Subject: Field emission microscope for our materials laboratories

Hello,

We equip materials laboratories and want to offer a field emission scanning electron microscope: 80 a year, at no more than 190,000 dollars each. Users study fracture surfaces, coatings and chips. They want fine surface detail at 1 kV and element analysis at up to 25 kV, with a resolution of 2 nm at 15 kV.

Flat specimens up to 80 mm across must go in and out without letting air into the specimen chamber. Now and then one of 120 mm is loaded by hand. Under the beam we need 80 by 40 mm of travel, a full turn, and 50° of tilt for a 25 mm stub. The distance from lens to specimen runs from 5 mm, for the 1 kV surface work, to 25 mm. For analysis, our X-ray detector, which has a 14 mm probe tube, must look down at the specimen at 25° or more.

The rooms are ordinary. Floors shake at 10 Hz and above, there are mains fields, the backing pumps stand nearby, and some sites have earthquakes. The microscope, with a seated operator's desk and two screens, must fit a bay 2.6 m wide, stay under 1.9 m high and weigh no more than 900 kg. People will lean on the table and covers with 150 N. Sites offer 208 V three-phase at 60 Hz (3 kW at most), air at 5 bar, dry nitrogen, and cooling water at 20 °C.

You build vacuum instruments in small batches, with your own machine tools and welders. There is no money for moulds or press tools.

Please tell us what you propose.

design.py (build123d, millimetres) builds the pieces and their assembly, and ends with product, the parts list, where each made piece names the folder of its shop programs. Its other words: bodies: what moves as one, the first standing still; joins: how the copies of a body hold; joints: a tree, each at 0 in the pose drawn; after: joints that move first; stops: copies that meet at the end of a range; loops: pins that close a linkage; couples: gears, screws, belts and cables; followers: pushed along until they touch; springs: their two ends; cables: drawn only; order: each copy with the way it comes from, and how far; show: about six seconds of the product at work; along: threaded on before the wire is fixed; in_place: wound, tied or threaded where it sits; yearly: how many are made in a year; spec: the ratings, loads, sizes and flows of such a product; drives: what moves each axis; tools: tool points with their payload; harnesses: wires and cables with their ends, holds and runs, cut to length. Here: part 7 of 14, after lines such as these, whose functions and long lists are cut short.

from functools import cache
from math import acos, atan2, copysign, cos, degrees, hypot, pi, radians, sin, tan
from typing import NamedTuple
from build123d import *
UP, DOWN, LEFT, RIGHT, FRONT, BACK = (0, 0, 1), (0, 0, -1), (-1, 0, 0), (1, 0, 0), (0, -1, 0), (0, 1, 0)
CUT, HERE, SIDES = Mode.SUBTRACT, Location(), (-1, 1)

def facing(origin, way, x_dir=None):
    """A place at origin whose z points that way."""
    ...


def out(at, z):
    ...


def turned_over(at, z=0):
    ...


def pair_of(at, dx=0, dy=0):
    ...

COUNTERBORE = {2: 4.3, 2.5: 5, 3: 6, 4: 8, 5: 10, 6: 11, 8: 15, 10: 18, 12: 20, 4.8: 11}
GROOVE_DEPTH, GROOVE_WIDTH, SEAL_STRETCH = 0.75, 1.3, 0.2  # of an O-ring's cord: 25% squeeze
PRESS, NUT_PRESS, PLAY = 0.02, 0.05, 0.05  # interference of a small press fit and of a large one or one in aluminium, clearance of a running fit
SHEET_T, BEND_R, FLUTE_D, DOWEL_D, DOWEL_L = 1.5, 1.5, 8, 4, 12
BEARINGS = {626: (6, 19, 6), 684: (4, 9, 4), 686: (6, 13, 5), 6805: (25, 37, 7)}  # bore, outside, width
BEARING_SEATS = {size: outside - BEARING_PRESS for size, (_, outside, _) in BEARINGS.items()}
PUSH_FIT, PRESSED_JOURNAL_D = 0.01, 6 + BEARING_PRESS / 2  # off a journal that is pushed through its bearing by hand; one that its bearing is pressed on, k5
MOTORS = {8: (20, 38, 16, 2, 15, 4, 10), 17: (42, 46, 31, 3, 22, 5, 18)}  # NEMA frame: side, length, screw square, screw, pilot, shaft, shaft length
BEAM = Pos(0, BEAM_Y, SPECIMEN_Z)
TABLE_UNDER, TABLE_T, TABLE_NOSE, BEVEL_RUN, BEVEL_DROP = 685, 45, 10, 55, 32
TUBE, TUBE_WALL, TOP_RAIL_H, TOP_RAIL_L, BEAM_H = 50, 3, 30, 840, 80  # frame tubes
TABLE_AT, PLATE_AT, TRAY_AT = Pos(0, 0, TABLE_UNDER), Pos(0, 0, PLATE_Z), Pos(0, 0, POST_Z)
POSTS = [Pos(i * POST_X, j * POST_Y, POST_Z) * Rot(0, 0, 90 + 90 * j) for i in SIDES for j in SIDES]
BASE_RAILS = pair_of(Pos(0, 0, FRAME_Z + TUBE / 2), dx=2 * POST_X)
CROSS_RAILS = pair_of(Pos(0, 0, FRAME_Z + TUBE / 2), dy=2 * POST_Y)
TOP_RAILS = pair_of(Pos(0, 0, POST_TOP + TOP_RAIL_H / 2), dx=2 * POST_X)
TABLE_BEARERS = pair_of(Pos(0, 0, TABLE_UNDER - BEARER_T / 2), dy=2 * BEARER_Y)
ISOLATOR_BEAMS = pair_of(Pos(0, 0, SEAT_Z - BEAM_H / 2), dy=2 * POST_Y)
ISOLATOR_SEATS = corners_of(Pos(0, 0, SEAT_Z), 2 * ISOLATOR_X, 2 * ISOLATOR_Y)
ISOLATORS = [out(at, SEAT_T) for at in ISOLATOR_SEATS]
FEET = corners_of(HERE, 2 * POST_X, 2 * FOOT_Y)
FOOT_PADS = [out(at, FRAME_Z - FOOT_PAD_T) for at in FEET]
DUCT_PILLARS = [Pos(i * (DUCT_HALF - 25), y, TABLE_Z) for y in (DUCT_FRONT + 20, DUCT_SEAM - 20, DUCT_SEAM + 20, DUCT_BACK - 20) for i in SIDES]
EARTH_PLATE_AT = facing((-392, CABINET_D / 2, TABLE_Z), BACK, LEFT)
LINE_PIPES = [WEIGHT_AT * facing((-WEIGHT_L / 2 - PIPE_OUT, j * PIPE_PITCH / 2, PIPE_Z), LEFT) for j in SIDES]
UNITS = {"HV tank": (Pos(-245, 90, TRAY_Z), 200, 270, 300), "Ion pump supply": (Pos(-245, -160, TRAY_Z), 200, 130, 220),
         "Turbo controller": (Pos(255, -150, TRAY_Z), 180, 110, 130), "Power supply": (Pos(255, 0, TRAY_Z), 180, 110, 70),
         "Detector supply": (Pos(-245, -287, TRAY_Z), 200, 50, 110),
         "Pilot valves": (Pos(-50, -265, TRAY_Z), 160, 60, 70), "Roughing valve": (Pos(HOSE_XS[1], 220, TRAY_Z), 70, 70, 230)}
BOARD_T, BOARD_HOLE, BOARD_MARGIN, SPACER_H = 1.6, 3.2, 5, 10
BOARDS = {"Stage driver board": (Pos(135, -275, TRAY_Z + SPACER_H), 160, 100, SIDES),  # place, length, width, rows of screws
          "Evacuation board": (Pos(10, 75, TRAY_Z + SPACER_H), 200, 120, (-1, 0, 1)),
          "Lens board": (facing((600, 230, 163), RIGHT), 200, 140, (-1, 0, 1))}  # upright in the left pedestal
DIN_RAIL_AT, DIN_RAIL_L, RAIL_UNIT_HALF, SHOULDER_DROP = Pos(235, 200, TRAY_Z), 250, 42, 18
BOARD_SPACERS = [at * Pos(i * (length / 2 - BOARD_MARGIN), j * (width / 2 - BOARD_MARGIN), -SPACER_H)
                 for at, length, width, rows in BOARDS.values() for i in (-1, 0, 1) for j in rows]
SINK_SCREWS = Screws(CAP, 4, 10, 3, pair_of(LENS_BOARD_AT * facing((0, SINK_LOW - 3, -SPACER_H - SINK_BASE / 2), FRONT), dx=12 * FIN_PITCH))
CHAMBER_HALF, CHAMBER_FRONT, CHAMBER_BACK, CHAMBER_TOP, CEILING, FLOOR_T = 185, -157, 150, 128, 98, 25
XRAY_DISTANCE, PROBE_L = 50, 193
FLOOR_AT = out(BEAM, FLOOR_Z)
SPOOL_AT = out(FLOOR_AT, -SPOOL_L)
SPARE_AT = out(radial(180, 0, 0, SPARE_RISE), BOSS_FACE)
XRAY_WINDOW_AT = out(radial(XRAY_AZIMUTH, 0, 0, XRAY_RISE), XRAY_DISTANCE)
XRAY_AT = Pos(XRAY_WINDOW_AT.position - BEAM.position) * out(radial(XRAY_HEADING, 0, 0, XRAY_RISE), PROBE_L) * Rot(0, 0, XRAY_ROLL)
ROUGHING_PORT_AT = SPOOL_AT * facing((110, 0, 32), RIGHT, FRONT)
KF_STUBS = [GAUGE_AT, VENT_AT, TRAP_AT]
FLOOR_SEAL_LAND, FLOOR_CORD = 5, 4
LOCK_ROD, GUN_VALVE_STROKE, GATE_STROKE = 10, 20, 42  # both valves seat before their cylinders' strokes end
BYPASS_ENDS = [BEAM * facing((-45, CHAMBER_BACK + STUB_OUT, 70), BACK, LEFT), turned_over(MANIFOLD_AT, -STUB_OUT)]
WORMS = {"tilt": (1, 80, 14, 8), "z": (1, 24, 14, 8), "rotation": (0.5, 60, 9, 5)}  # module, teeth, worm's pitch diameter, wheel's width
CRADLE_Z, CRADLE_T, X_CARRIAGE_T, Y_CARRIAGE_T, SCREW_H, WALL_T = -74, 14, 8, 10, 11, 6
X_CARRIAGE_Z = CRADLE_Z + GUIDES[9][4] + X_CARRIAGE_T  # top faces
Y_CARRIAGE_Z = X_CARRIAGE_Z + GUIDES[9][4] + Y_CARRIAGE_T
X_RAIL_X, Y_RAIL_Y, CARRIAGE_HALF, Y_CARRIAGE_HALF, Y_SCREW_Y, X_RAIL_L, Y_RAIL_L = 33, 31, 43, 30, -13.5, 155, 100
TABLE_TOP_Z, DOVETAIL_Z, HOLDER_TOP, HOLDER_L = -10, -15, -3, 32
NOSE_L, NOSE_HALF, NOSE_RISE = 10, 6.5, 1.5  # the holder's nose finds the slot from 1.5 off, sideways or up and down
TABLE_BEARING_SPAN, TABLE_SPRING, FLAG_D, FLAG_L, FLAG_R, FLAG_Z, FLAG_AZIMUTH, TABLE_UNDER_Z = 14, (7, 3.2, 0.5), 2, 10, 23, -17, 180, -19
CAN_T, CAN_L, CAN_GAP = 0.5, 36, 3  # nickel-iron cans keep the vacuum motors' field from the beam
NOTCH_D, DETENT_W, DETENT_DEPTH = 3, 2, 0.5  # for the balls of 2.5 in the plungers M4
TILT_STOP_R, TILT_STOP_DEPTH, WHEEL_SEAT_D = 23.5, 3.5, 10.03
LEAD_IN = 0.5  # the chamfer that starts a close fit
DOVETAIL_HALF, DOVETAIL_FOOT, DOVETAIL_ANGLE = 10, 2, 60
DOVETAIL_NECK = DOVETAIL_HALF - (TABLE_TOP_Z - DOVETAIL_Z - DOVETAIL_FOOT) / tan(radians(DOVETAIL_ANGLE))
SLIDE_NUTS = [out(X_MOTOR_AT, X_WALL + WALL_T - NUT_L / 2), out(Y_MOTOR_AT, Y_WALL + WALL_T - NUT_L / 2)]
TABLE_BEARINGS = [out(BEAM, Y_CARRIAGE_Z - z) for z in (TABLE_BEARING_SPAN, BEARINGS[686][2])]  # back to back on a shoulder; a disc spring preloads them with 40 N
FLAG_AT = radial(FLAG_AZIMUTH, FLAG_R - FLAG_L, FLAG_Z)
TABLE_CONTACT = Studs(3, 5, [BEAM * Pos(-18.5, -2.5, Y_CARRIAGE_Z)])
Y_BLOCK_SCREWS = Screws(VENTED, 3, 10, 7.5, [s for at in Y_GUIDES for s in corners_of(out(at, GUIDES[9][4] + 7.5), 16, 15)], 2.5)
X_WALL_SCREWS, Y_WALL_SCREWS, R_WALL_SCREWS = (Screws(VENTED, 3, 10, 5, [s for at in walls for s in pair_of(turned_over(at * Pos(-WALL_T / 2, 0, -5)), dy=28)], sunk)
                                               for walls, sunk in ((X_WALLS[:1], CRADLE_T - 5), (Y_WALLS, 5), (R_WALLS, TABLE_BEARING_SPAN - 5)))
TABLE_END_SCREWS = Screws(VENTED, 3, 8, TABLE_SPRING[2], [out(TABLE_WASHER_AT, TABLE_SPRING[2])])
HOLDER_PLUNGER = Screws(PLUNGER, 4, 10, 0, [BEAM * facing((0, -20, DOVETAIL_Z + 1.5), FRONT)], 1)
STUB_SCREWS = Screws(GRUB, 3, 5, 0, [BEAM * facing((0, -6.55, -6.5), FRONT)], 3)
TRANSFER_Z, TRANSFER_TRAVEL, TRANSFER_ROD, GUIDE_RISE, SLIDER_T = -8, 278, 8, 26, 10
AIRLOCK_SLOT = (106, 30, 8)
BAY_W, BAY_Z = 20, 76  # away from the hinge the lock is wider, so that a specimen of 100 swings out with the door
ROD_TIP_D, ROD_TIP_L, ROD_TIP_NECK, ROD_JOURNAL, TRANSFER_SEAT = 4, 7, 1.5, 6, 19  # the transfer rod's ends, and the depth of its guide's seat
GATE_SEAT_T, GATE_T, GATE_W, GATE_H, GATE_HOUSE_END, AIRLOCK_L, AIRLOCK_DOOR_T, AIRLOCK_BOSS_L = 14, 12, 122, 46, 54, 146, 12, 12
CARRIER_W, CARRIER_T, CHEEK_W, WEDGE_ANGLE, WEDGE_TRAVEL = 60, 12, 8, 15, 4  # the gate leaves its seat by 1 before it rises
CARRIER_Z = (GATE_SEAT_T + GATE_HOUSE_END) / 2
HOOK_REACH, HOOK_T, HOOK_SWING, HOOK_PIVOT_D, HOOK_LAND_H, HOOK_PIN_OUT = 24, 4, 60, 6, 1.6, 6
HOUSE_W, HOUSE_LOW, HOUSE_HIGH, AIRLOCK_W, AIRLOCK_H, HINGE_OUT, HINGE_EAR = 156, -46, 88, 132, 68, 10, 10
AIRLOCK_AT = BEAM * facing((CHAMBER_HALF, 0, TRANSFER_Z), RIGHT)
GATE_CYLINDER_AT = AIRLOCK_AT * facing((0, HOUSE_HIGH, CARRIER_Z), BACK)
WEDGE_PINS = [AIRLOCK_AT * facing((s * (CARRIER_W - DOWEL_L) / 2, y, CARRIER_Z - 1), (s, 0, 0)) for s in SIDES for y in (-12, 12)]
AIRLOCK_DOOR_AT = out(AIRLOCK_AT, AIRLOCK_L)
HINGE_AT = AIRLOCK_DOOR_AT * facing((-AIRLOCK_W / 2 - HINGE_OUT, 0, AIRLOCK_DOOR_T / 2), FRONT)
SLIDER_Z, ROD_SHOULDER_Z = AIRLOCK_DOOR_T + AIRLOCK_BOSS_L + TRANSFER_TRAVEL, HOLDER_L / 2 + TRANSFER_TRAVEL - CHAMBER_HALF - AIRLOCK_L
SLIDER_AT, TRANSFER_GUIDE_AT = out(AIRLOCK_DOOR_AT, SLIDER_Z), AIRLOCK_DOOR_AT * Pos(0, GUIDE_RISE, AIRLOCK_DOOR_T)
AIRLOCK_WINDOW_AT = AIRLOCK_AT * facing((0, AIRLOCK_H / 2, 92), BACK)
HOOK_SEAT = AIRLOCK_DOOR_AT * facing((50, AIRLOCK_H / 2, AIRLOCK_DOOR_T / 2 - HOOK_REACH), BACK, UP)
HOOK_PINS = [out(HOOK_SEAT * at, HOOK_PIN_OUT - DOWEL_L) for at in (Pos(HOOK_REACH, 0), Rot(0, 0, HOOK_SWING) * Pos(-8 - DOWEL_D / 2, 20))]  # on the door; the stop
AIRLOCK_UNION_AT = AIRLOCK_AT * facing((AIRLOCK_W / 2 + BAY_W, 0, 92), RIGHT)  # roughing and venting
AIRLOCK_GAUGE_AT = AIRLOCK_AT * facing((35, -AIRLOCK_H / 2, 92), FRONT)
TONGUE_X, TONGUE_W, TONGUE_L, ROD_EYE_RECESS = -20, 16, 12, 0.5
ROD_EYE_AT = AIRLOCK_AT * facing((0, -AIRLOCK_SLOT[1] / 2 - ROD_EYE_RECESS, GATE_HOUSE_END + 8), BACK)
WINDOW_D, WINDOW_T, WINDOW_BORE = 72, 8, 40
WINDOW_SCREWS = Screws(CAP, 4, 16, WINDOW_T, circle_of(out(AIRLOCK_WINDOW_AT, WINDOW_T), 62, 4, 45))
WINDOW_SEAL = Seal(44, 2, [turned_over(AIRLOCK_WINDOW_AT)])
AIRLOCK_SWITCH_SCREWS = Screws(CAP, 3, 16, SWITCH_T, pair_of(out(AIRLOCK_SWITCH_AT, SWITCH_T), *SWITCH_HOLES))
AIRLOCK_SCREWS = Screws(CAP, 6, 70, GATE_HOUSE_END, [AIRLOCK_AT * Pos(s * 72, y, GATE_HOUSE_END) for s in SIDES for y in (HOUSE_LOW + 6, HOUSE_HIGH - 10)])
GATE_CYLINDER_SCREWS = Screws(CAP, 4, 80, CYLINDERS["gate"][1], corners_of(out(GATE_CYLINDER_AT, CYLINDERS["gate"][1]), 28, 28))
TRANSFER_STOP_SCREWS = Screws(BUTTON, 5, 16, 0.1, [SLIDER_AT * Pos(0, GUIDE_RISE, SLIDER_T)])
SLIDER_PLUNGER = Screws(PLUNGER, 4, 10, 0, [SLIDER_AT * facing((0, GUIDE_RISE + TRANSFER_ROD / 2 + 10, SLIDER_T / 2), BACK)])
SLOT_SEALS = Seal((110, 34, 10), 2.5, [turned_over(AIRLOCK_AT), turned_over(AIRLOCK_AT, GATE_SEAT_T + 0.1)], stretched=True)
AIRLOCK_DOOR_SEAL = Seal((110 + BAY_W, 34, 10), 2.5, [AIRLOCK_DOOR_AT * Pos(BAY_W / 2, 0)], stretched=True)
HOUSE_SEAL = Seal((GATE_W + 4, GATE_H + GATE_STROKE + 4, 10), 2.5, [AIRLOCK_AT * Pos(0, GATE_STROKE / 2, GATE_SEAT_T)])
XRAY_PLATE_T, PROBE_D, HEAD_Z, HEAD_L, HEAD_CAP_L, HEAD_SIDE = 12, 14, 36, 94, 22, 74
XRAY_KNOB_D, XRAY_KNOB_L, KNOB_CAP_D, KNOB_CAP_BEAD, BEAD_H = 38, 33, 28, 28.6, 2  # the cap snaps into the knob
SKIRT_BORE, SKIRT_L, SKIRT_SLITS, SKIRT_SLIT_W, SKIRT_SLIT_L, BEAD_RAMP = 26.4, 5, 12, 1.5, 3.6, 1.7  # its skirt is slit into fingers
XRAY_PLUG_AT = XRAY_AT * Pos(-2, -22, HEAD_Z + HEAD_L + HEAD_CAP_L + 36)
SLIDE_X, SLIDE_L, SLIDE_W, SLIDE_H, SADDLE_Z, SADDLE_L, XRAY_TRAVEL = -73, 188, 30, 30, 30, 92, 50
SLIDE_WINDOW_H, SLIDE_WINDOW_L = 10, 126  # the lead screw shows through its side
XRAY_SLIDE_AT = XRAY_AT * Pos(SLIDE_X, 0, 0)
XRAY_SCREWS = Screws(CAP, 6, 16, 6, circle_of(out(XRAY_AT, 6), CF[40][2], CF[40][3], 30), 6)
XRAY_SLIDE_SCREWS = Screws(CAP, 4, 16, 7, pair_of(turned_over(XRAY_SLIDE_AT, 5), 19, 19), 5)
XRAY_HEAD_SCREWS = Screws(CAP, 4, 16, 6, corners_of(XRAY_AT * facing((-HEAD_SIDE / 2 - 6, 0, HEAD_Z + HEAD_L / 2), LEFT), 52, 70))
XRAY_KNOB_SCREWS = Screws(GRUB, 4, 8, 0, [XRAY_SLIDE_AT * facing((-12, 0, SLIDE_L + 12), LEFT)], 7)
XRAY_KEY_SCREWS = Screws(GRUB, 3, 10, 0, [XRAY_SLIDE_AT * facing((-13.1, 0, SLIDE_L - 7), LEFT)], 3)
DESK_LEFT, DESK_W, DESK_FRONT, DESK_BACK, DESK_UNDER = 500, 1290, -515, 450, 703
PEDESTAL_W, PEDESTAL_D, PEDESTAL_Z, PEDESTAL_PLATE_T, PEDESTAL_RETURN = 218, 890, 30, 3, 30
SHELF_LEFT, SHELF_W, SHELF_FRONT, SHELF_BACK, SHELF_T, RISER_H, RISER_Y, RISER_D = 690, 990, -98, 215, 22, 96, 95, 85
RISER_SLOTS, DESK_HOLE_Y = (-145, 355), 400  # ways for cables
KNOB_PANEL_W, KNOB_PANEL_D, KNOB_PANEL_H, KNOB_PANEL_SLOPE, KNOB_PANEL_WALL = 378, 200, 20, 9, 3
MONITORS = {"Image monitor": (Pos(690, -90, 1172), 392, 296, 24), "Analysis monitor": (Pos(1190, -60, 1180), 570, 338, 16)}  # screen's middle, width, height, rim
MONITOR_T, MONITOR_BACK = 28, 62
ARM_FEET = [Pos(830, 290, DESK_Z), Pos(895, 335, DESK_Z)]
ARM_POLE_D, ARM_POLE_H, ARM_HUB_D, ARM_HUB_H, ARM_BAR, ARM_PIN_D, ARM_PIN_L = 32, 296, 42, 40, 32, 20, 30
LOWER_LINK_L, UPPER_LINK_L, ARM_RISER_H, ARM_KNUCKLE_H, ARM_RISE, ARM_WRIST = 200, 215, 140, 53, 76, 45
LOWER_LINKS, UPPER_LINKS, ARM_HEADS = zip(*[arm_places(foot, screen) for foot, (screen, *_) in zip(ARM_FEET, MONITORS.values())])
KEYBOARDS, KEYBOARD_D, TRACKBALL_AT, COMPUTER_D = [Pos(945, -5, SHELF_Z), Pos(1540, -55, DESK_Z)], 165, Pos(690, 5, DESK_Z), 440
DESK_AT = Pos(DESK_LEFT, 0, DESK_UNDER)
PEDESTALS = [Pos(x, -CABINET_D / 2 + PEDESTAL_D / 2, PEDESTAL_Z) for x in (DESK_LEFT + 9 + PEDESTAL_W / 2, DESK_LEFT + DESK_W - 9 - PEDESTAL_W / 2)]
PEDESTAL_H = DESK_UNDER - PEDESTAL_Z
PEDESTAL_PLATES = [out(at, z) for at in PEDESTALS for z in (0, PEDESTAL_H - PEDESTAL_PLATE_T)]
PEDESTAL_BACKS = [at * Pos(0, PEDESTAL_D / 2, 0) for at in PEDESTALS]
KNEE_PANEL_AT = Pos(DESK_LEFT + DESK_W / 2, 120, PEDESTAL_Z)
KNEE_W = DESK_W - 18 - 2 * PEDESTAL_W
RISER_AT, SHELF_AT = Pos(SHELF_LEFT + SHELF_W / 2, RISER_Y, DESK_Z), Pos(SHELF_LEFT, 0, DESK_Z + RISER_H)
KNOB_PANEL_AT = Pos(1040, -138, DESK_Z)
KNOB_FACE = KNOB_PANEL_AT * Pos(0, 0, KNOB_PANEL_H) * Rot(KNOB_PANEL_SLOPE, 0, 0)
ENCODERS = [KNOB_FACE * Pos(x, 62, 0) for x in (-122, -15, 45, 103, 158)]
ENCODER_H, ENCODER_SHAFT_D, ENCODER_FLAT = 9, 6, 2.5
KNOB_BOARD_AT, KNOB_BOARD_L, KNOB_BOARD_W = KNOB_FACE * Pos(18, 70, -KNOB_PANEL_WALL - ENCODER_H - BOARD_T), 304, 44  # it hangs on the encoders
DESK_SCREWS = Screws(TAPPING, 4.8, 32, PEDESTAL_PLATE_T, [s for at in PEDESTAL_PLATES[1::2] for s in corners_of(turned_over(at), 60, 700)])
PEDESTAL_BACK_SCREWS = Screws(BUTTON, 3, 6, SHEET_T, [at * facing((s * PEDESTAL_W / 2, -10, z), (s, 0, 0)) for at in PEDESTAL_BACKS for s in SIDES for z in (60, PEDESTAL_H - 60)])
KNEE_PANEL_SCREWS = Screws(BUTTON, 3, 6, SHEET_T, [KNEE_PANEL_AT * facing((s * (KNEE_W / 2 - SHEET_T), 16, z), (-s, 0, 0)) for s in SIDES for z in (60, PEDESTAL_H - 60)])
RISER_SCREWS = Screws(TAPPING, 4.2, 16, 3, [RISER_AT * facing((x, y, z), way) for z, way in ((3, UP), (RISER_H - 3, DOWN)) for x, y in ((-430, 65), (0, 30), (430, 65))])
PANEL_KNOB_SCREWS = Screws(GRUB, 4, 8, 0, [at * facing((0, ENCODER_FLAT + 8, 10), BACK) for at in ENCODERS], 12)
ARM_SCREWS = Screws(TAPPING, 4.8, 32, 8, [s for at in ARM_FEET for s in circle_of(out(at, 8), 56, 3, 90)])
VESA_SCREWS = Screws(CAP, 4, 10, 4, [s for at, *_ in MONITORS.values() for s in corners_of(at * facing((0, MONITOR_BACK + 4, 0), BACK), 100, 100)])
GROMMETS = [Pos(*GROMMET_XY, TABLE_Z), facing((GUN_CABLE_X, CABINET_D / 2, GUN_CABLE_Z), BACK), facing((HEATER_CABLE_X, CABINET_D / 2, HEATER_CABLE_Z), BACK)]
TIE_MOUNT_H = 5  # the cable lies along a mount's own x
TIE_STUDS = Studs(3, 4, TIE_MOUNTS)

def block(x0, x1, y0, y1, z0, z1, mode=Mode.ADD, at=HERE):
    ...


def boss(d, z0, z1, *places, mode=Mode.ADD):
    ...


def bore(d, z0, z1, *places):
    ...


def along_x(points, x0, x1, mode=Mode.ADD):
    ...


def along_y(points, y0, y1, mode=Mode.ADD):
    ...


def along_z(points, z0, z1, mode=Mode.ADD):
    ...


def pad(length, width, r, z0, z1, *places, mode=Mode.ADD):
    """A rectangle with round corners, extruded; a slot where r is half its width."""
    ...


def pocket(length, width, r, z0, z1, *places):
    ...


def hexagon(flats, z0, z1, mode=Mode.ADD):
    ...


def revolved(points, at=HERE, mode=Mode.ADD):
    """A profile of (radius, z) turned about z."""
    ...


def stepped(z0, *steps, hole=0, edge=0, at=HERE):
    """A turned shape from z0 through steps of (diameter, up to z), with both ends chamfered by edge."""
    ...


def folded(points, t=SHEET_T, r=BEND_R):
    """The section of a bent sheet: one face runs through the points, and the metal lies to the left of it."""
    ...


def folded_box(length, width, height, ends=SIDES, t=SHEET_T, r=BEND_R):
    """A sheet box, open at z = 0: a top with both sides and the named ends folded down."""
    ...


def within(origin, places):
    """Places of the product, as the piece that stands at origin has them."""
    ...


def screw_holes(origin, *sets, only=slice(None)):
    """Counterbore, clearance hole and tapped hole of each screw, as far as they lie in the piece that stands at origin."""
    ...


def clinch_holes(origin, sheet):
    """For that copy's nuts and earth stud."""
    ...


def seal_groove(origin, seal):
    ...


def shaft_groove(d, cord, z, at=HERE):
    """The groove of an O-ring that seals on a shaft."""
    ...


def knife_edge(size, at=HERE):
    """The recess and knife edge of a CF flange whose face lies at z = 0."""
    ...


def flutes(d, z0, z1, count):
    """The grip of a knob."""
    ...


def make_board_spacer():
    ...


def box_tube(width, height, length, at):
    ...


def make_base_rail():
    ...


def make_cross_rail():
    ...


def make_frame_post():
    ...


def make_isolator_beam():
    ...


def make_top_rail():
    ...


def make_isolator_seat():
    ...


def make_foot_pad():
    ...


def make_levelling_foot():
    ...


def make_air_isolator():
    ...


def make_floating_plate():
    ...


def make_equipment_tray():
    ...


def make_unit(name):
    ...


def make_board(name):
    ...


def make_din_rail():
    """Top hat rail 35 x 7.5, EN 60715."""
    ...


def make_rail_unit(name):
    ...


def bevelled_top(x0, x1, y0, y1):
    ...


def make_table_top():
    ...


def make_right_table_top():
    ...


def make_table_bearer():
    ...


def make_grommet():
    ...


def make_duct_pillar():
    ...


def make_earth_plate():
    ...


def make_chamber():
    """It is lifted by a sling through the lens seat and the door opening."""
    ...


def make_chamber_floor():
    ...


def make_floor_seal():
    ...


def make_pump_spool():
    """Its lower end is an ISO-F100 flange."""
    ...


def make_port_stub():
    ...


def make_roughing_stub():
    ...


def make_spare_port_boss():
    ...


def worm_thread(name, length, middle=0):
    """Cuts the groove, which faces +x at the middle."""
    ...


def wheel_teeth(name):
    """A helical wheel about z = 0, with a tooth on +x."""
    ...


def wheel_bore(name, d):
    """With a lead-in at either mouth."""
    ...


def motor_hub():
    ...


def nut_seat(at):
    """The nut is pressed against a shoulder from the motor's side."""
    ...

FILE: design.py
def make_y_carriage():
    under = Y_CARRIAGE_Z - Y_CARRIAGE_T
    with BuildPart() as carriage:
        pad(2 * Y_CARRIAGE_HALF, 2 * CARRIAGE_HALF, 3, under, Y_CARRIAGE_Z)
        block(-Y_CARRIAGE_HALF, Y_CARRIAGE_HALF, Y_SCREW_Y - 6.75, Y_SCREW_Y + 6.75, X_CARRIAGE_Z + 3, under)
        block(-Y_CARRIAGE_HALF, Y_CARRIAGE_HALF, Y_SCREW_Y, 10, Y_CARRIAGE_Z - TABLE_BEARING_SPAN, under)
        nut_seat(BEAM.inverse() * SLIDE_NUTS[1])
        bore(11, X_CARRIAGE_Z, Y_CARRIAGE_Z)
        bore(BEARING_SEATS[686], 0, BEARINGS[686][2], *within(BEAM, TABLE_BEARINGS))
        bore(TABLE_CONTACT.d, -TABLE_BEARING_SPAN, 0, *within(BEAM, TABLE_CONTACT.seats))
        screw_holes(BEAM, Y_BLOCK_SCREWS, R_WALL_SCREWS)
        for seat in within(BEAM, R_WALL_SCREWS.seats):  # the heads lie in notches
            x, y, z = seat.position
            block(x, 2 * x, y - COUNTERBORE[R_WALL_SCREWS.d] / 2, y + COUNTERBORE[R_WALL_SCREWS.d] / 2, X_CARRIAGE_Z, z, CUT)
    return carriage.part


def make_rotation_worm():
    middle = Y_CARRIAGE_HALF
    with BuildPart() as worm:
        stepped(2, (9, 13), (5.4, middle - 7), (10, middle + 7), (5.4, 2 * middle - 5), (4 - PUSH_FIT, 2 * middle - 1), edge=0.3)
        motor_hub()
        worm_thread("rotation", 14, middle)
    return worm.part


def make_rotation_wheel():
    with BuildPart() as wheel:
        wheel_teeth("rotation")
        wheel_bore("rotation", 10)
    return wheel.part


def dovetail(play):
    right = [(DOVETAIL_HALF - play, DOVETAIL_Z), (DOVETAIL_HALF - play, DOVETAIL_Z + DOVETAIL_FOOT), (DOVETAIL_NECK - play, TABLE_TOP_Z), (DOVETAIL_NECK - play, HOLDER_TOP)]
    return right + [(-y, z) for y, z in right[::-1]]


def make_rotary_table():
    wheel, half = Y_CARRIAGE_Z + SCREW_H, WORMS["rotation"][3] / 2
    with BuildPart() as table:
        stepped(Y_CARRIAGE_Z - TABLE_BEARING_SPAN + 0.5, (6 - PUSH_FIT, Y_CARRIAGE_Z), (8, wheel - half), (WHEEL_SEAT_D, wheel + half), (16, TABLE_UNDER_Z), (42, TABLE_TOP_Z), edge=0.3)
        along_x(dovetail(-PLAY), -25, 25, CUT)
        bore(FLAG_D, -1, FLAG_L, BEAM.inverse() * FLAG_AT)
        screw_holes(BEAM, HOLDER_PLUNGER, TABLE_END_SCREWS)
    return table.part


def make_table_contact():
    with BuildPart() as contact:
        stepped(-TABLE_CONTACT.length, (TABLE_CONTACT.d, 0), (4.5, 12), (1.5, TABLE_UNDER_Z - Y_CARRIAGE_Z), edge=0.3)
    return contact.part


@cache
def make_motor_can():
    side, length = MOTORS[8][:2]
    with BuildPart() as can:
        folded_box(side + 2 * CAN_T + 0.4, CAN_L, side + CAN_T, ends=(1,), t=CAN_T, r=CAN_T)
        lead = length - 8 - CAN_GAP - CAN_L / 2
        bore(6, side, side + CAN_T, Pos(0, lead))
        block(-2, 2, -CAN_L / 2, lead, side, side + CAN_T, CUT)  # the lead slips in along this slot
    return can.part


def make_specimen_holder():
    with BuildPart() as holder:
        along_x(dovetail(0), -HOLDER_L / 2, HOLDER_L / 2)
        tip = -HOLDER_L / 2
        for s in SIDES:
            along_z([(tip, s * NOSE_HALF), (tip + NOSE_L, s * DOVETAIL_HALF), (tip, s * DOVETAIL_HALF)], DOVETAIL_Z, HOLDER_TOP, CUT)
        along_y([(tip, DOVETAIL_Z), (tip + NOSE_L, DOVETAIL_Z), (tip, DOVETAIL_Z + NOSE_RISE)], -DOVETAIL_HALF, DOVETAIL_HALF, CUT)
        bore(3.2, DOVETAIL_Z, HOLDER_TOP)  # for a pin stub
        bore(ROD_TIP_D, -ROD_TIP_L - 2.5, 0, facing((HOLDER_L / 2, 0, TRANSFER_Z), RIGHT))  # the transfer rod screws in here
        bore(NOTCH_D, DOVETAIL_Z, HOLDER_TOP, Pos(0, DETENT_DEPTH - DOVETAIL_HALF - NOTCH_D / 2))  # the table's plunger holds it here with 20 N
        screw_holes(BEAM, STUB_SCREWS)
    return holder.part


def make_specimen_stub():
    with BuildPart() as stub:
        stepped(-11, (3.1, HOLDER_TOP), (25, 0), edge=0.3)
    return stub.part


# ---- Airlock
def house_outline():
    return [(-HOUSE_W / 2, HOUSE_LOW, 3), (HOUSE_W / 2, HOUSE_LOW, 3), (HOUSE_W / 2, HOUSE_HIGH, 3), (-HOUSE_W / 2, HOUSE_HIGH, 3)]


def make_gate_seat():
    with BuildPart() as seat:
        along_z(house_outline(), 0, GATE_SEAT_T)
        pocket(*AIRLOCK_SLOT, 0, GATE_SEAT_T)
        seal_groove(AIRLOCK_AT, SLOT_SEALS)
        seal_groove(AIRLOCK_AT, HOUSE_SEAL)
        screw_holes(AIRLOCK_AT, AIRLOCK_SCREWS)
    return seat.part


def make_airlock_body():
    hinge, cylinder, window = within(AIRLOCK_AT, [HINGE_AT, GATE_CYLINDER_AT, AIRLOCK_WINDOW_AT])
    x, z = hinge.position.X, hinge.position.Z
    with BuildPart() as body:
        along_z(house_outline(), GATE_SEAT_T, GATE_HOUSE_END)
        block(-AIRLOCK_W / 2, AIRLOCK_W / 2 + BAY_W, -AIRLOCK_H / 2, AIRLOCK_H / 2, GATE_HOUSE_END, AIRLOCK_L)
        for y in (-AIRLOCK_H / 2, AIRLOCK_H / 2 - HINGE_EAR):
            along_y([(x + 12, z - 36), (x + HINGE_OUT, z - 36), (x + HINGE_OUT, z - 26, 9), (x - 8, z - 14, 6), (x - 8, z + 8, 7.5), (x + 8, z + 8, 7.5), (x + 8, AIRLOCK_L),
                     (x + 12, AIRLOCK_L)], y, y + HINGE_EAR)
        pocket(*AIRLOCK_SLOT, GATE_SEAT_T, AIRLOCK_L)
        pocket(*AIRLOCK_SLOT, BAY_Z, AIRLOCK_L, Pos(BAY_W, 0))
        pocket(GATE_W + 0.2, GATE_H + GATE_STROKE, 6, GATE_SEAT_T, CARRIER_Z + CARRIER_T / 2 + PLAY, Pos(0, GATE_STROKE / 2, 0))
        bore(6, -AIRLOCK_H / 2, AIRLOCK_H / 2, hinge)
        bore(8.1, -30, 0, cylinder)
        bore(11.2, -2.6, 0, cylinder)
        bore(WINDOW_BORE, -25, 0, window)
        bore(10, -15, 0, AIRLOCK_AT.inverse() * AIRLOCK_UNION_AT)
        bore(10, -20, 0, AIRLOCK_AT.inverse() * AIRLOCK_GAUGE_AT)
        bore(5, -20, 1, AIRLOCK_AT.inverse() * ROD_EYE_AT)
        boss(2 * HOOK_PIVOT_D, 0, HOOK_LAND_H, AIRLOCK_AT.inverse() * HOOK_SEAT)
        bore(HOOK_PIVOT_D - 1, -13, HOOK_LAND_H, AIRLOCK_AT.inverse() * HOOK_SEAT)
        bore(DOWEL_D, -1, DOWEL_L, AIRLOCK_AT.inverse() * HOOK_PINS[1])
        seal_groove(AIRLOCK_AT, AIRLOCK_DOOR_SEAL)
        screw_holes(AIRLOCK_AT, AIRLOCK_SCREWS, GATE_CYLINDER_SCREWS, AIRLOCK_SWITCH_SCREWS, WINDOW_SCREWS)
    return body.part


def make_airlock_window():
    with BuildPart() as window:
        stepped(0, (WINDOW_D, WINDOW_T), edge=0.5)
        seal_groove(AIRLOCK_WINDOW_AT, WINDOW_SEAL)
        screw_holes(AIRLOCK_WINDOW_AT, WINDOW_SCREWS)
    return window.part


def make_airlock_gate():
    """It hangs on the carrier's pins, clear of its seat. Once it stands on the floor, the pins run down its slanted slots and wedge it shut."""
    back, slot_rise = GATE_SEAT_T + GATE_T, Vector(WEDGE_TRAVEL, 0).rotate(Axis.Z, -WEDGE_ANGLE)
    with BuildPart() as gate:
        pad(GATE_W, GATE_H, 7, GATE_SEAT_T + 0.1, back)
        for s in SIDES:
            block(s * (CARRIER_W / 2 + 0.2), s * (CARRIER_W / 2 + CHEEK_W), -GATE_H / 2, GATE_H / 2, back, CARRIER_Z + 4)
        with BuildSketch(Plane.YZ), Locations(*[Vector(at.position.Y, at.position.Z) + slot_rise / 2 for at in within(AIRLOCK_AT, WEDGE_PINS[:2])]):
            SlotCenterToCenter(WEDGE_TRAVEL, DOWEL_D + PLAY, rotation=-WEDGE_ANGLE)
        extrude(amount=GATE_W / 2, both=True, mode=CUT)
        seal_groove(AIRLOCK_AT, SLOT_SEALS)
    return gate.part


def make_gate_carrier():
    """It slides on the back of the gate's room, which takes the wedge's force."""
    with BuildPart() as carrier:
        along_x([(i * GATE_H / 2, CARRIER_Z + j * CARRIER_T / 2, 1) for i, j in ((-1, -1), (1, -1), (1, 1), (-1, 1))], -CARRIER_W / 2, CARRIER_W / 2)
        bore(DOWEL_D, -4, DOWEL_L, *within(AIRLOCK_AT, WEDGE_PINS))
        for d, depth in ((5, 12), (3, 20)):
            bore(d, GATE_H / 2 - HOUSE_HIGH - depth, 0, AIRLOCK_AT.inverse() * GATE_CYLINDER_AT)
        bore(2, 0, CARRIER_T, Pos(0, 5.5, CARRIER_Z), *[Pos(out(at, -2).position) for at in within(AIRLOCK_AT, WEDGE_PINS)])  # they vent the blind holes
    return carrier.part


def make_airlock_door():
    x, z, ear = -AIRLOCK_W / 2 - HINGE_OUT, AIRLOCK_DOOR_T / 2, AIRLOCK_H / 2 - HINGE_EAR - 0.1
    top = AIRLOCK_DOOR_T + AIRLOCK_BOSS_L
    with BuildPart() as door:
        pad(AIRLOCK_W + BAY_W - 2, AIRLOCK_H, 2, 0, AIRLOCK_DOOR_T, Pos(BAY_W / 2, 0))
        half = [(TONGUE_W / 2 + 10, 0), (TONGUE_W / 2 + 10, -AIRLOCK_H / 2), (TONGUE_W / 2, -AIRLOCK_H / 2, 8), (TONGUE_W / 2, -AIRLOCK_H / 2 - TONGUE_L, 2)]
        along_z([(TONGUE_X + s * u, *rest) for s in SIDES for u, *rest in half[::s]], 0, AIRLOCK_DOOR_T)  # the tongue presses the door's switch
        pad(24, GUIDE_RISE + 19.5, 9, AIRLOCK_DOOR_T, top, Pos(0, (GUIDE_RISE - 4.5) / 2, 0))
        along_y([(x + 14, 0), (x + 4, 0), (x, z - HINGE_OUT), (x - 16, z - HINGE_OUT), (x - 16, AIRLOCK_DOOR_T), (x + 14, AIRLOCK_DOOR_T)], -ear, ear)  # its heel is the stop
        bore(6.05, -ear, ear, AIRLOCK_DOOR_AT.inverse() * HINGE_AT)
        bore(TRANSFER_ROD, 0, top)
        shaft_groove(TRANSFER_ROD, 2, 6)
        bore(TRANSFER_ROD, top - TRANSFER_SEAT, top, Pos(0, GUIDE_RISE, 0))
        bore(DOWEL_D, -1, DOWEL_L, AIRLOCK_DOOR_AT.inverse() * HOOK_PINS[0])
    return door.part


def make_airlock_hook():
    """Its straight flank draws the door's pin in by 1, up to dead centre, so that the O-ring seals before the lock is pumped."""
    flank, throat = HOOK_REACH + DOWEL_D / 2, DOWEL_D / 2
    with BuildPart() as hook:
        along_z([(-8, -8, 7), (17, -8, 2), (20, throat, 1.5), (flank, throat, 1.5), (flank, -8, 1), (flank + 7, -8, 3), (flank + 7, 9, 5), (4, 9, 4), (4, 38, 5), (-8, 38, 5)], 0, HOOK_T)
        bore(HOOK_PIVOT_D, 0, HOOK_T)
    return hook.part


def make_airlock_gauge():
    with BuildPart() as gauge:
        stepped(-8, (10, 0), (16, 10), (30, 60), edge=1)
        hexagon(17, 0, 8)
        bore(5, -8, 20)
    return gauge.part


def make_hook_pivot():
    top = HOOK_LAND_H + HOOK_T + 0.1
    with BuildPart() as pivot:
        stepped(-10, (HOOK_PIVOT_D - 1 + PRESS, HOOK_LAND_H), (HOOK_PIVOT_D - PLAY, top), (11, top + 2.5), edge=0.4)
    return pivot.part


def make_transfer_rod():
    """It screws home into the specimen holder, and out again once the holder sits in the table."""
    shoulder, end = ROD_SHOULDER_Z, SLIDER_Z + SLIDER_T + 0.1
    with BuildPart() as rod:
        stepped(shoulder - ROD_TIP_L, (ROD_TIP_D, shoulder - ROD_TIP_NECK), (3, shoulder), (TRANSFER_ROD - PLAY, SLIDER_Z), (ROD_JOURNAL - PLAY, end), edge=0.5)
        rim = rod.edges().filter_by(GeomType.CIRCLE).filter_by_position(Axis.Z, shoulder - 0.1, shoulder + 0.1).sort_by(SortBy.RADIUS)[-1]
        chamfer(rim, LEAD_IN)  # it passes the door's O-ring
        bore(3, end - 12, end)
    return rod.part


def make_transfer_knob():
    with BuildPart() as knob:
        stepped(-10, (3, 0), (14, 7), edge=0.5)
    return knob.part


def make_transfer_guide():
    """The slider's plunger drops into its groove, and holds the rod out with 20 N against the air's 5 N."""
    groove, d = SLIDER_Z + SLIDER_T / 2 - AIRLOCK_DOOR_T, TRANSFER_ROD - PLAY
    with BuildPart() as rod:
        stepped(AIRLOCK_BOSS_L - TRANSFER_SEAT, (d, groove - DETENT_W / 2), (TRANSFER_ROD - 2 * DETENT_DEPTH, groove + DETENT_W / 2), (d, groove + SLIDER_T / 2), edge=0.3)
        screw_holes(TRANSFER_GUIDE_AT, TRANSFER_STOP_SCREWS)
    return rod.part


def make_transfer_slider():
    with BuildPart() as slider:
        pad(24, GUIDE_RISE + 30, 6, 0, SLIDER_T, Pos(0, GUIDE_RISE / 2 - 1, 0))
        bore(TRANSFER_ROD, 0, SLIDER_T, Pos(0, GUIDE_RISE, 0))
        bore(ROD_JOURNAL, 0, SLIDER_T)
        screw_holes(SLIDER_AT, SLIDER_PLUNGER)
    return slider.part


# ---- X-ray detector
def make_x_ray_plate():
    low = SLIDE_X - SLIDE_H / 2 - 2
    with BuildPart() as plate:
        along_z([(37, -37, 16), (37, 37, 16), (-40, 37, 10), (low, 20, 4), (low, -20, 4), (-40, -37, 10)], 0, XRAY_PLATE_T)
        boss(36, XRAY_PLATE_T, HEAD_Z - 1)
        bore(PROBE_D + 0.1, 0, HEAD_Z)
        shaft_groove(PROBE_D, 2, 7)
        knife_edge(40, turned_over(HERE))
        screw_holes(XRAY_AT, XRAY_SCREWS, XRAY_SLIDE_SCREWS)
    return plate.part


def make_x_ray_slide():
    run = SADDLE_L + XRAY_TRAVEL
    with BuildPart() as slide:
        pad(SLIDE_H, SLIDE_W, 2, XRAY_PLATE_T, SLIDE_L)
        pocket(18, run, 5, -9, SLIDE_H, facing((0, 0, SADDLE_Z + run / 2), RIGHT))
        pocket(SLIDE_WINDOW_H, SLIDE_WINDOW_L, SLIDE_WINDOW_H / 2, 0, SLIDE_W, facing((0, 0, SADDLE_Z + run / 2), FRONT))
        bore(8, SADDLE_Z, SLIDE_L)
        bore(6, XRAY_PLATE_T, SADDLE_Z + 5)
        screw_holes(XRAY_SLIDE_AT, XRAY_SLIDE_SCREWS, XRAY_KEY_SCREWS)
    return slide.part


def make_x_ray_saddle():
    """Its tongue runs in the slide's pocket, and two cheeks keep it from rocking."""
    top, way = -HEAD_SIDE / 2 - SLIDE_X, SLIDE_H / 2 + PLAY
    right = [(way, 21), (top - 6, 21), (top - 6, 32), (top, 32)]
    with BuildPart() as saddle:
        along_z(right + [(x, -y) for x, y in right[::-1]], SADDLE_Z, SADDLE_Z + SADDLE_L)
        pad(18 - PLAY, SADDLE_L, 5.5, -8, way, facing((0, 0, SADDLE_Z + SADDLE_L / 2), RIGHT))
        for s in SIDES:
            block(-8, way, s * (SLIDE_W / 2 + 0.5), s * 21, SADDLE_Z + 4, SADDLE_Z + 62)
        bore(8, SADDLE_Z, SADDLE_Z + 16)
        bore(8.5, SADDLE_Z + 16, SADDLE_Z + SADDLE_L)
        screw_holes(XRAY_SLIDE_AT, XRAY_HEAD_SCREWS)
    return saddle.part


def make_x_ray_lead_screw():
    groove = SLIDE_L - 7
    with BuildPart() as screw:
        stepped(SADDLE_Z - 9, (6 - PLAY, SADDLE_Z + 0.2), (8, SADDLE_Z + 80), (8 - PLAY, groove - 1.6), (6, groove + 1.6), (8 - PLAY, SLIDE_L + 24), edge=0.5)
    return screw.part


def make_x_ray_knob():
    end = SLIDE_L + XRAY_KNOB_L
    with BuildPart() as knob:
        stepped(SLIDE_L + 0.5, (XRAY_KNOB_D, end), edge=1)
        bore(KNOB_CAP_D, end - 4, end)
        bore(KNOB_CAP_BEAD + 0.2, end - 4, end - 4 + BEAD_H + 0.1)
        bore(8, SLIDE_L, SLIDE_L + 25)
        screw_holes(XRAY_SLIDE_AT, XRAY_KNOB_SCREWS)
    return knob.part


def make_x_ray_knob_cap():
    r, bead = (KNOB_CAP_D - PLAY) / 2, KNOB_CAP_BEAD / 2
    with BuildPart() as cap:
        revolved([(0, 0), (bead - LEAD_IN, 0), (bead, BEAD_RAMP), (bead, BEAD_H), (r, BEAD_H), (r, 7, 2.5), (0, 7)])
        bore(SKIRT_BORE, 0, SKIRT_L)
        with BuildSketch(), PolarLocations(r, SKIRT_SLITS):
            Rectangle(KNOB_CAP_BEAD - SKIRT_BORE, SKIRT_SLIT_W)
        extrude(amount=SKIRT_SLIT_L, mode=CUT)
    return cap.part


def make_x_ray_detector():
    half = HEAD_SIDE / 2
    with BuildPart() as head:
        pad(HEAD_SIDE, HEAD_SIDE, 2, HEAD_Z, HEAD_Z + HEAD_L)
        stepped(-PROBE_L - 4, (10, 12 - PROBE_L), (PROBE_D, HEAD_Z))
        bore(2 * PROBE_D, -PROBE_D, 0, XRAY_AT.inverse() * XRAY_WINDOW_AT)
        for k in range(-5, 6):  # cooling fins
            block(half - 6, half, 5.5 * k - 1.4, 5.5 * k + 1.4, HEAD_Z, HEAD_Z + HEAD_L, CUT)
            for s in SIDES if abs(k) > 1 else ():
                block(5.5 * k - 1.4, 5.5 * k + 1.4, s * (half - 5), s * half, HEAD_Z, HEAD_Z + HEAD_L, CUT)
        screw_holes(XRAY_AT, XRAY_HEAD_SCREWS)
    return head.part


def make_x_ray_detector_cap():
    with BuildPart() as cap:
        pad(HEAD_SIDE + 2, HEAD_SIDE + 2, 4, 0, HEAD_CAP_L)
        x, y, end = (out(XRAY_AT, HEAD_Z + HEAD_L).inverse() * XRAY_PLUG_AT).position
        pad(54, 17, 2, HEAD_CAP_L, HEAD_CAP_L + 5, Pos(x, y))  # the plug and its hood
        along_y([(x + s * half, z) for s in SIDES for half, z in ((23, HEAD_CAP_L), (23, end - 14), (11, end))[::-s]], y - 8, y + 8)
    return cap.part


# ---- Display desk
@cache
def make_pedestal():
    x, y = PEDESTAL_W / 2, PEDESTAL_D / 2
    with BuildPart() as shell:
        along_z(folded([(-x, y), (-x, -y), (x, -y), (x, PEDESTAL_RETURN - y)]), 0, PEDESTAL_H)
        screw_holes(PEDESTALS[1], PEDESTAL_BACK_SCREWS)
        clinch_holes(PEDESTALS[1], "Pedestal-2")
    return shell.part


@cache
def make_pedestal_side():
    x, y = PEDESTAL_W / 2, PEDESTAL_D / 2
    with BuildPart() as side:
        block(x - SHEET_T, x, PEDESTAL_RETURN - y, y, 0, PEDESTAL_H)
        screw_holes(PEDESTALS[0], PEDESTAL_BACK_SCREWS)
        clinch_holes(PEDESTALS[0], "Pedestal side-1")
    return side.part

@cache
def make_pedestal_plate():
    with BuildPart() as plate:
        pad(PEDESTAL_W - 2 * SHEET_T, PEDESTAL_D - 2 * SHEET_T, 2, 0, PEDESTAL_PLATE_T)
        pocket(80, 50, 10, 0, PEDESTAL_PLATE_T, Pos(0, DESK_HOLE_Y, 0))
        screw_holes(PEDESTAL_PLATES[1], DESK_SCREWS)
        screw_holes(PEDESTAL_PLATES[0], SINK_SCREWS)
    return plate.part


@cache
def make_pedestal_plinth():
    with BuildPart() as plinth:
        box_tube(TUBE, PEDESTAL_Z, PEDESTAL_D - 4, facing((0, 0, 0), BACK))
    return plinth.part


@cache
def make_pedestal_back():
    x = PEDESTAL_W / 2 - SHEET_T
    with BuildPart() as back:
        along_z(folded([(x, -20), (x, 0), (-x, 0), (-x, -20)]), PEDESTAL_PLATE_T + 1, PEDESTAL_H - PEDESTAL_PLATE_T - 1)
        pocket(6, 70, 3, -SHEET_T, 0, *[facing((14 * k, 0, z), BACK) for k in range(-5, 6) for z in (200, 560)])
        pocket(120, 50, 15, -SHEET_T, 0, facing((0, 0, 80), BACK))
        clinch_holes(PEDESTAL_BACKS[0], "Pedestal back-1")
    return back.part


def make_knee_panel():
    x = KNEE_W / 2
    with BuildPart() as panel:
        along_z(folded([(-x, 28), (-x, 0), (x, 0), (x, 28)]), 0, PEDESTAL_H - 2)
        screw_holes(KNEE_PANEL_AT, KNEE_PANEL_SCREWS)
    return panel.part


def make_desk_top():
    with BuildPart() as top:
        bevelled_top(0, DESK_W, DESK_FRONT, DESK_BACK)
        bore(50, 0, TABLE_T, DESK_AT.inverse() * PEDESTALS[1] * Pos(0, DESK_HOLE_Y, PEDESTAL_H))
        screw_holes(DESK_AT, DESK_SCREWS, RISER_SCREWS, ARM_SCREWS)
    return top.part


def make_shelf_riser():
    with BuildPart() as riser:
        along_x(folded([(RISER_D, RISER_H), (0, RISER_H), (0, 0), (RISER_D, 0)], 3, 3), 15 - SHELF_W / 2, SHELF_W / 2 - 15)
        pocket(60, 30, 15, -3, 0, *[facing((x, 0, 30), FRONT) for x in RISER_SLOTS])
        screw_holes(RISER_AT, RISER_SCREWS)
    return riser.part


def make_shelf():
    with BuildPart() as shelf:
        along_z([(0, SHELF_FRONT, 15), (SHELF_W, SHELF_FRONT, 15), (SHELF_W, SHELF_BACK, 15), (0, SHELF_BACK, 15)], 0, SHELF_T)
        fillet(shelf.edges().group_by(Axis.Z)[-1], 4)
        screw_holes(SHELF_AT, RISER_SCREWS)
    return shelf.part


def make_knob_panel():
    x, wall, rise = KNOB_PANEL_W / 2, KNOB_PANEL_WALL, tan(radians(KNOB_PANEL_SLOPE))
    with BuildPart() as panel:
        along_x([(0, 0), (KNOB_PANEL_D, 0), (KNOB_PANEL_D, KNOB_PANEL_H + KNOB_PANEL_D * rise), (0, KNOB_PANEL_H)], -x, x)
        fillet([edge for edge in panel.edges() if edge.center().Z > 1], 6)
        offset(amount=-wall, openings=panel.faces().sort_by(Axis.Z)[0])
        pocket(KNOB_PANEL_W - 24, 150, 4, -1, 0, KNOB_PANEL_AT.inverse() * KNOB_FACE * Pos(0, 100, 0))
        bore(9.5, -wall, 0, *within(KNOB_PANEL_AT, ENCODERS))
        pocket(8, 16, 4, -wall, 0, facing((0, KNOB_PANEL_D, 0), BACK))  # for its cable
    return panel.part


def make_knob_fascia():
    """Plastic sheet, which grows with the panel under it."""
    with BuildPart() as fascia:
        pad(KNOB_PANEL_W - 25, 149, 4, -1, 0, Pos(0, 100, 0))
        bore(10, -1, 0, *within(KNOB_FACE, ENCODERS))
    return fascia.part


@cache
def make_encoder():
    with BuildPart() as encoder:
        pad(13.4, 12.4, 1, -KNOB_PANEL_WALL - ENCODER_H, -KNOB_PANEL_WALL)
        stepped(-KNOB_PANEL_WALL, (9, 3), hole=ENCODER_SHAFT_D + PLAY)
    return encoder.part


def make_encoder_shaft():
    with BuildPart() as shaft:
        stepped(-KNOB_PANEL_WALL, (ENCODER_SHAFT_D, 15), edge=0.3)
        block(-ENCODER_SHAFT_D, ENCODER_SHAFT_D, ENCODER_FLAT, ENCODER_SHAFT_D, 5, 15, CUT)
    return shaft.part


def make_knob_board():
    with BuildPart() as board:
        pad(KNOB_BOARD_L, KNOB_BOARD_W, 2, 0, BOARD_T)
        pocket(2, 3.1, 1, -20, 0, *[lug for at in within(KNOB_BOARD_AT, ENCODERS) for lug in pair_of(at, dx=11.2)])
    return board.part


def panel_knob(d):
    stepped(3.5, (d, 21), edge=1.5)
    flutes(d, 3.5, 21, 16)
    bore(6.1, 3.5, 16)
    screw_holes(ENCODERS[0], PANEL_KNOB_SCREWS)


def make_magnification_knob():
    with BuildPart() as knob:
        panel_knob(44)
    return knob.part


@cache
def make_panel_knob():
    with BuildPart() as knob:
        panel_knob(26)
    return knob.part


@cache
def make_keyboard():
    keys = [(19 * k - 217, 19 * row - 56) for row in range(6) for k in range(24) if k not in (15, 19) and not (row == 2 and 15 < k < 19)]
    with BuildPart() as keyboard:
        pad(480, KEYBOARD_D, 8, 0, 16)
        with Locations(*[(x, y, 19) for x, y in keys]):
            Box(16, 16, 6)
    return keyboard.part


def make_trackball():
    with BuildPart() as trackball:
        along_x([(-85, 0), (85, 0), (85, 34, 6), (10, 34, 30), (-85, 16, 4)], -62, 62)
        with Locations((0, 35, 30)):
            Sphere(32, arc_size1=0)
    return trackball.part


def make_mouse():
    with BuildPart() as mouse:
        pad(56, 96, 26, 0, 32)
        fillet(mouse.edges().group_by(Axis.Z)[-1], 21)
    return mouse.part


def make_computer():
    with BuildPart() as computer:
        pad(180, COMPUTER_D, 6, 0, 420)
    return computer.part


def make_monitor(name):
    at, width, height, rim = MONITORS[name]
    back = facing((0, 0, 0), BACK)
    with BuildPart() as monitor:
        pad(width, height, 5, 0, MONITOR_T, back)
        pad(width - 40, height - 30, 15, MONITOR_T, MONITOR_BACK, back)
        pocket(width - rim, height - rim, 1, 0, 4, back)
        screw_holes(at, VESA_SCREWS)
    return monitor.part


def make_screen(name):
    _, width, height, rim = MONITORS[name]
    with BuildPart() as screen:
        pad(width - rim, height - rim, 1, 2, 4, facing((0, 0, 0), BACK))
    return screen.part


def make_arm_pole():
    with BuildPart() as pole:
        stepped(0, (74, 8), (ARM_POLE_D, ARM_POLE_H - 10), (ARM_POLE_D - 1, ARM_POLE_H - 9), (ARM_POLE_D + 3, ARM_POLE_H), edge=2)
        screw_holes(ARM_FEET[0], ARM_SCREWS, only=slice(3))
    return pole.part


def make_lower_arm_link():
    with BuildPart() as link:
        block(0, LOWER_LINK_L, -ARM_BAR / 2, ARM_BAR / 2, (ARM_HUB_H - ARM_BAR) / 2, (ARM_HUB_H + ARM_BAR) / 2)
        fillet(link.edges().filter_by(Axis.X), 5)
        stepped(0, (ARM_HUB_D, ARM_HUB_H), edge=1)
        stepped(0, (ARM_HUB_D, ARM_HUB_H), (ARM_HUB_D - 8, ARM_RISER_H - 30), (ARM_HUB_D - 2, ARM_RISER_H), (ARM_PIN_D, ARM_RISER_H + ARM_PIN_L), edge=1, at=Pos(LOWER_LINK_L, 0))
        bore(ARM_POLE_D + 0.1, 0, ARM_HUB_H)
    return link.part


def make_upper_arm_link():
    low = (ARM_HUB_H - ARM_BAR) / 2
    with BuildPart() as link:
        along_y([(0, low), (UPPER_LINK_L - ARM_HUB_D / 4, ARM_RISE + low), (UPPER_LINK_L - ARM_HUB_D / 4, ARM_RISE + low + ARM_BAR), (0, low + ARM_BAR)], -ARM_BAR / 2, ARM_BAR / 2)
        fillet(link.edges().sort_by(SortBy.LENGTH)[-4:], 5)
        stepped(0, (ARM_HUB_D - 4, ARM_KNUCKLE_H), edge=1)
        stepped(ARM_RISE - ARM_PIN_L, (ARM_PIN_D, ARM_RISE), (ARM_HUB_D, ARM_RISE + ARM_HUB_H), edge=1, at=Pos(UPPER_LINK_L, 0))
        bore(ARM_PIN_D + 0.1, 0, ARM_PIN_L + 1)
    return link.part


def make_arm_head():
    """Its plate is VESA 100."""
    plate = facing((0, -ARM_WRIST, -ARM_HUB_H / 2), BACK)
    with BuildPart() as head:
        pad(116, 116, 8, 0, 4, plate)
        pad(ARM_BAR, ARM_BAR, 5, 4, ARM_WRIST, plate)
        stepped(-ARM_HUB_H, (ARM_HUB_D - 4, 0), edge=1)
        bore(ARM_PIN_D + 0.1, -ARM_PIN_L - 1, 0)
        screw_holes(ARM_HEADS[0], VESA_SCREWS)
    return head.part


# ---- Cable holders
@cache
def make_tie_mount():
    with BuildPart() as mount:
        along_y([(-5, 0), (5, 0), (5, TIE_MOUNT_H, 1), (-5, TIE_MOUNT_H, 1)], -3.5, 3.5)
        block(-2, 2, -4, 4, 1.5, 3, CUT)
        boss(TIE_STUDS.d, -TIE_STUDS.length, 0)
    return mount.part


if __name__ == "__main__":
    assembly = Compound(children=[
        # Cabinet frame
        *[at * make_base_rail() for at in BASE_RAILS],  # Base rail
        *[at * make_cross_rail() for at in CROSS_RAILS],  # Cross rail
        *[at * make_foot_pad() for at in FOOT_PADS],  # Foot pad
        *[at * make_frame_post() for at in POSTS],  # Frame post
        *[at * make_isolator_beam() for at in ISOLATOR_BEAMS],  # Isolator beam
        *[at * make_isolator_seat() for at in ISOLATOR_SEATS],  # Isolator seat
        *[at * make_top_rail() for at in TOP_RAILS],  # Top rail
        *[at * make_levelling_foot() for at in FEET],  # Levelling foot
        TRAY_AT * make_equipment_tray(),  # Equipment tray-1
        UNITS["HV tank"][0] * make_unit("HV tank"),  # HV tank-1
        UNITS["Ion pump supply"][0] * make_unit("Ion pump supply"),  # Ion pump supply-1
        UNITS["Turbo controller"][0] * make_unit("Turbo controller"),  # Turbo controller-1
        UNITS["Power supply"][0] * make_unit("Power supply"),  # Power supply-1
        UNITS["Detector supply"][0] * make_unit("Detector supply"),  # Detector supply-1
        UNITS["Pilot valves"][0] * make_unit("Pilot valves"),  # Pilot valves-1
        UNITS["Roughing valve"][0] * make_unit("Roughing valve"),  # Roughing valve-1
        *[at * make_board_spacer() for at in BOARD_SPACERS],  # Board spacer
        BOARDS["Stage driver board"][0] * make_board("Stage driver board"),  # Stage driver board-1
        BOARDS["Evacuation board"][0] * make_board("Evacuation board"),  # Evacuation board-1
        DIN_RAIL_AT * make_din_rail(),  # DIN rail-1
        DIN_RAIL_AT * make_rail_unit("Main breaker"),  # Main breaker-1
        DIN_RAIL_AT * make_rail_unit("Main contactor"),  # Main contactor-1
        DIN_RAIL_AT * make_rail_unit("Terminal block"),  # Terminal block-1
        DIN_RAIL_AT * make_rail_unit("Control supply"),  # Control supply-1
        DIN_RAIL_AT * make_rail_unit("Bake relay"),  # Bake relay-1
        *[at * make_air_isolator() for at in ISOLATORS],  # Air isolator
        PLATE_AT * make_floating_plate(),  # Floating plate-1
        # Table and chamber
        TABLE_AT * make_table_top(),  # Table top-1
        TABLE_AT * make_right_table_top(),  # Right table top-1
        *[at * make_table_bearer() for at in TABLE_BEARERS],  # Table bearer
        *[at * make_duct_pillar() for at in DUCT_PILLARS],  # Duct pillar
        *[at * make_grommet() for at in GROMMETS],  # Grommet
        EARTH_PLATE_AT * make_earth_plate(),  # Earth plate-1
        BEAM * make_chamber(),  # Chamber-1
        SPARE_AT * make_spare_port_boss(),  # Spare port boss-1
        *[at * make_port_stub() for at in KF_STUBS + LINE_PIPES + BYPASS_ENDS],  # Port stub
        FLOOR_AT * make_chamber_floor(),  # Chamber floor-1
        SPOOL_AT * make_pump_spool(),  # Pump spool-1
        ROUGHING_PORT_AT * make_roughing_stub(),  # Roughing stub-1
        out(FLOOR_AT, FLOOR_T - GROOVE_DEPTH * FLOOR_CORD / 2) * make_floor_seal(),  # Floor seal-1
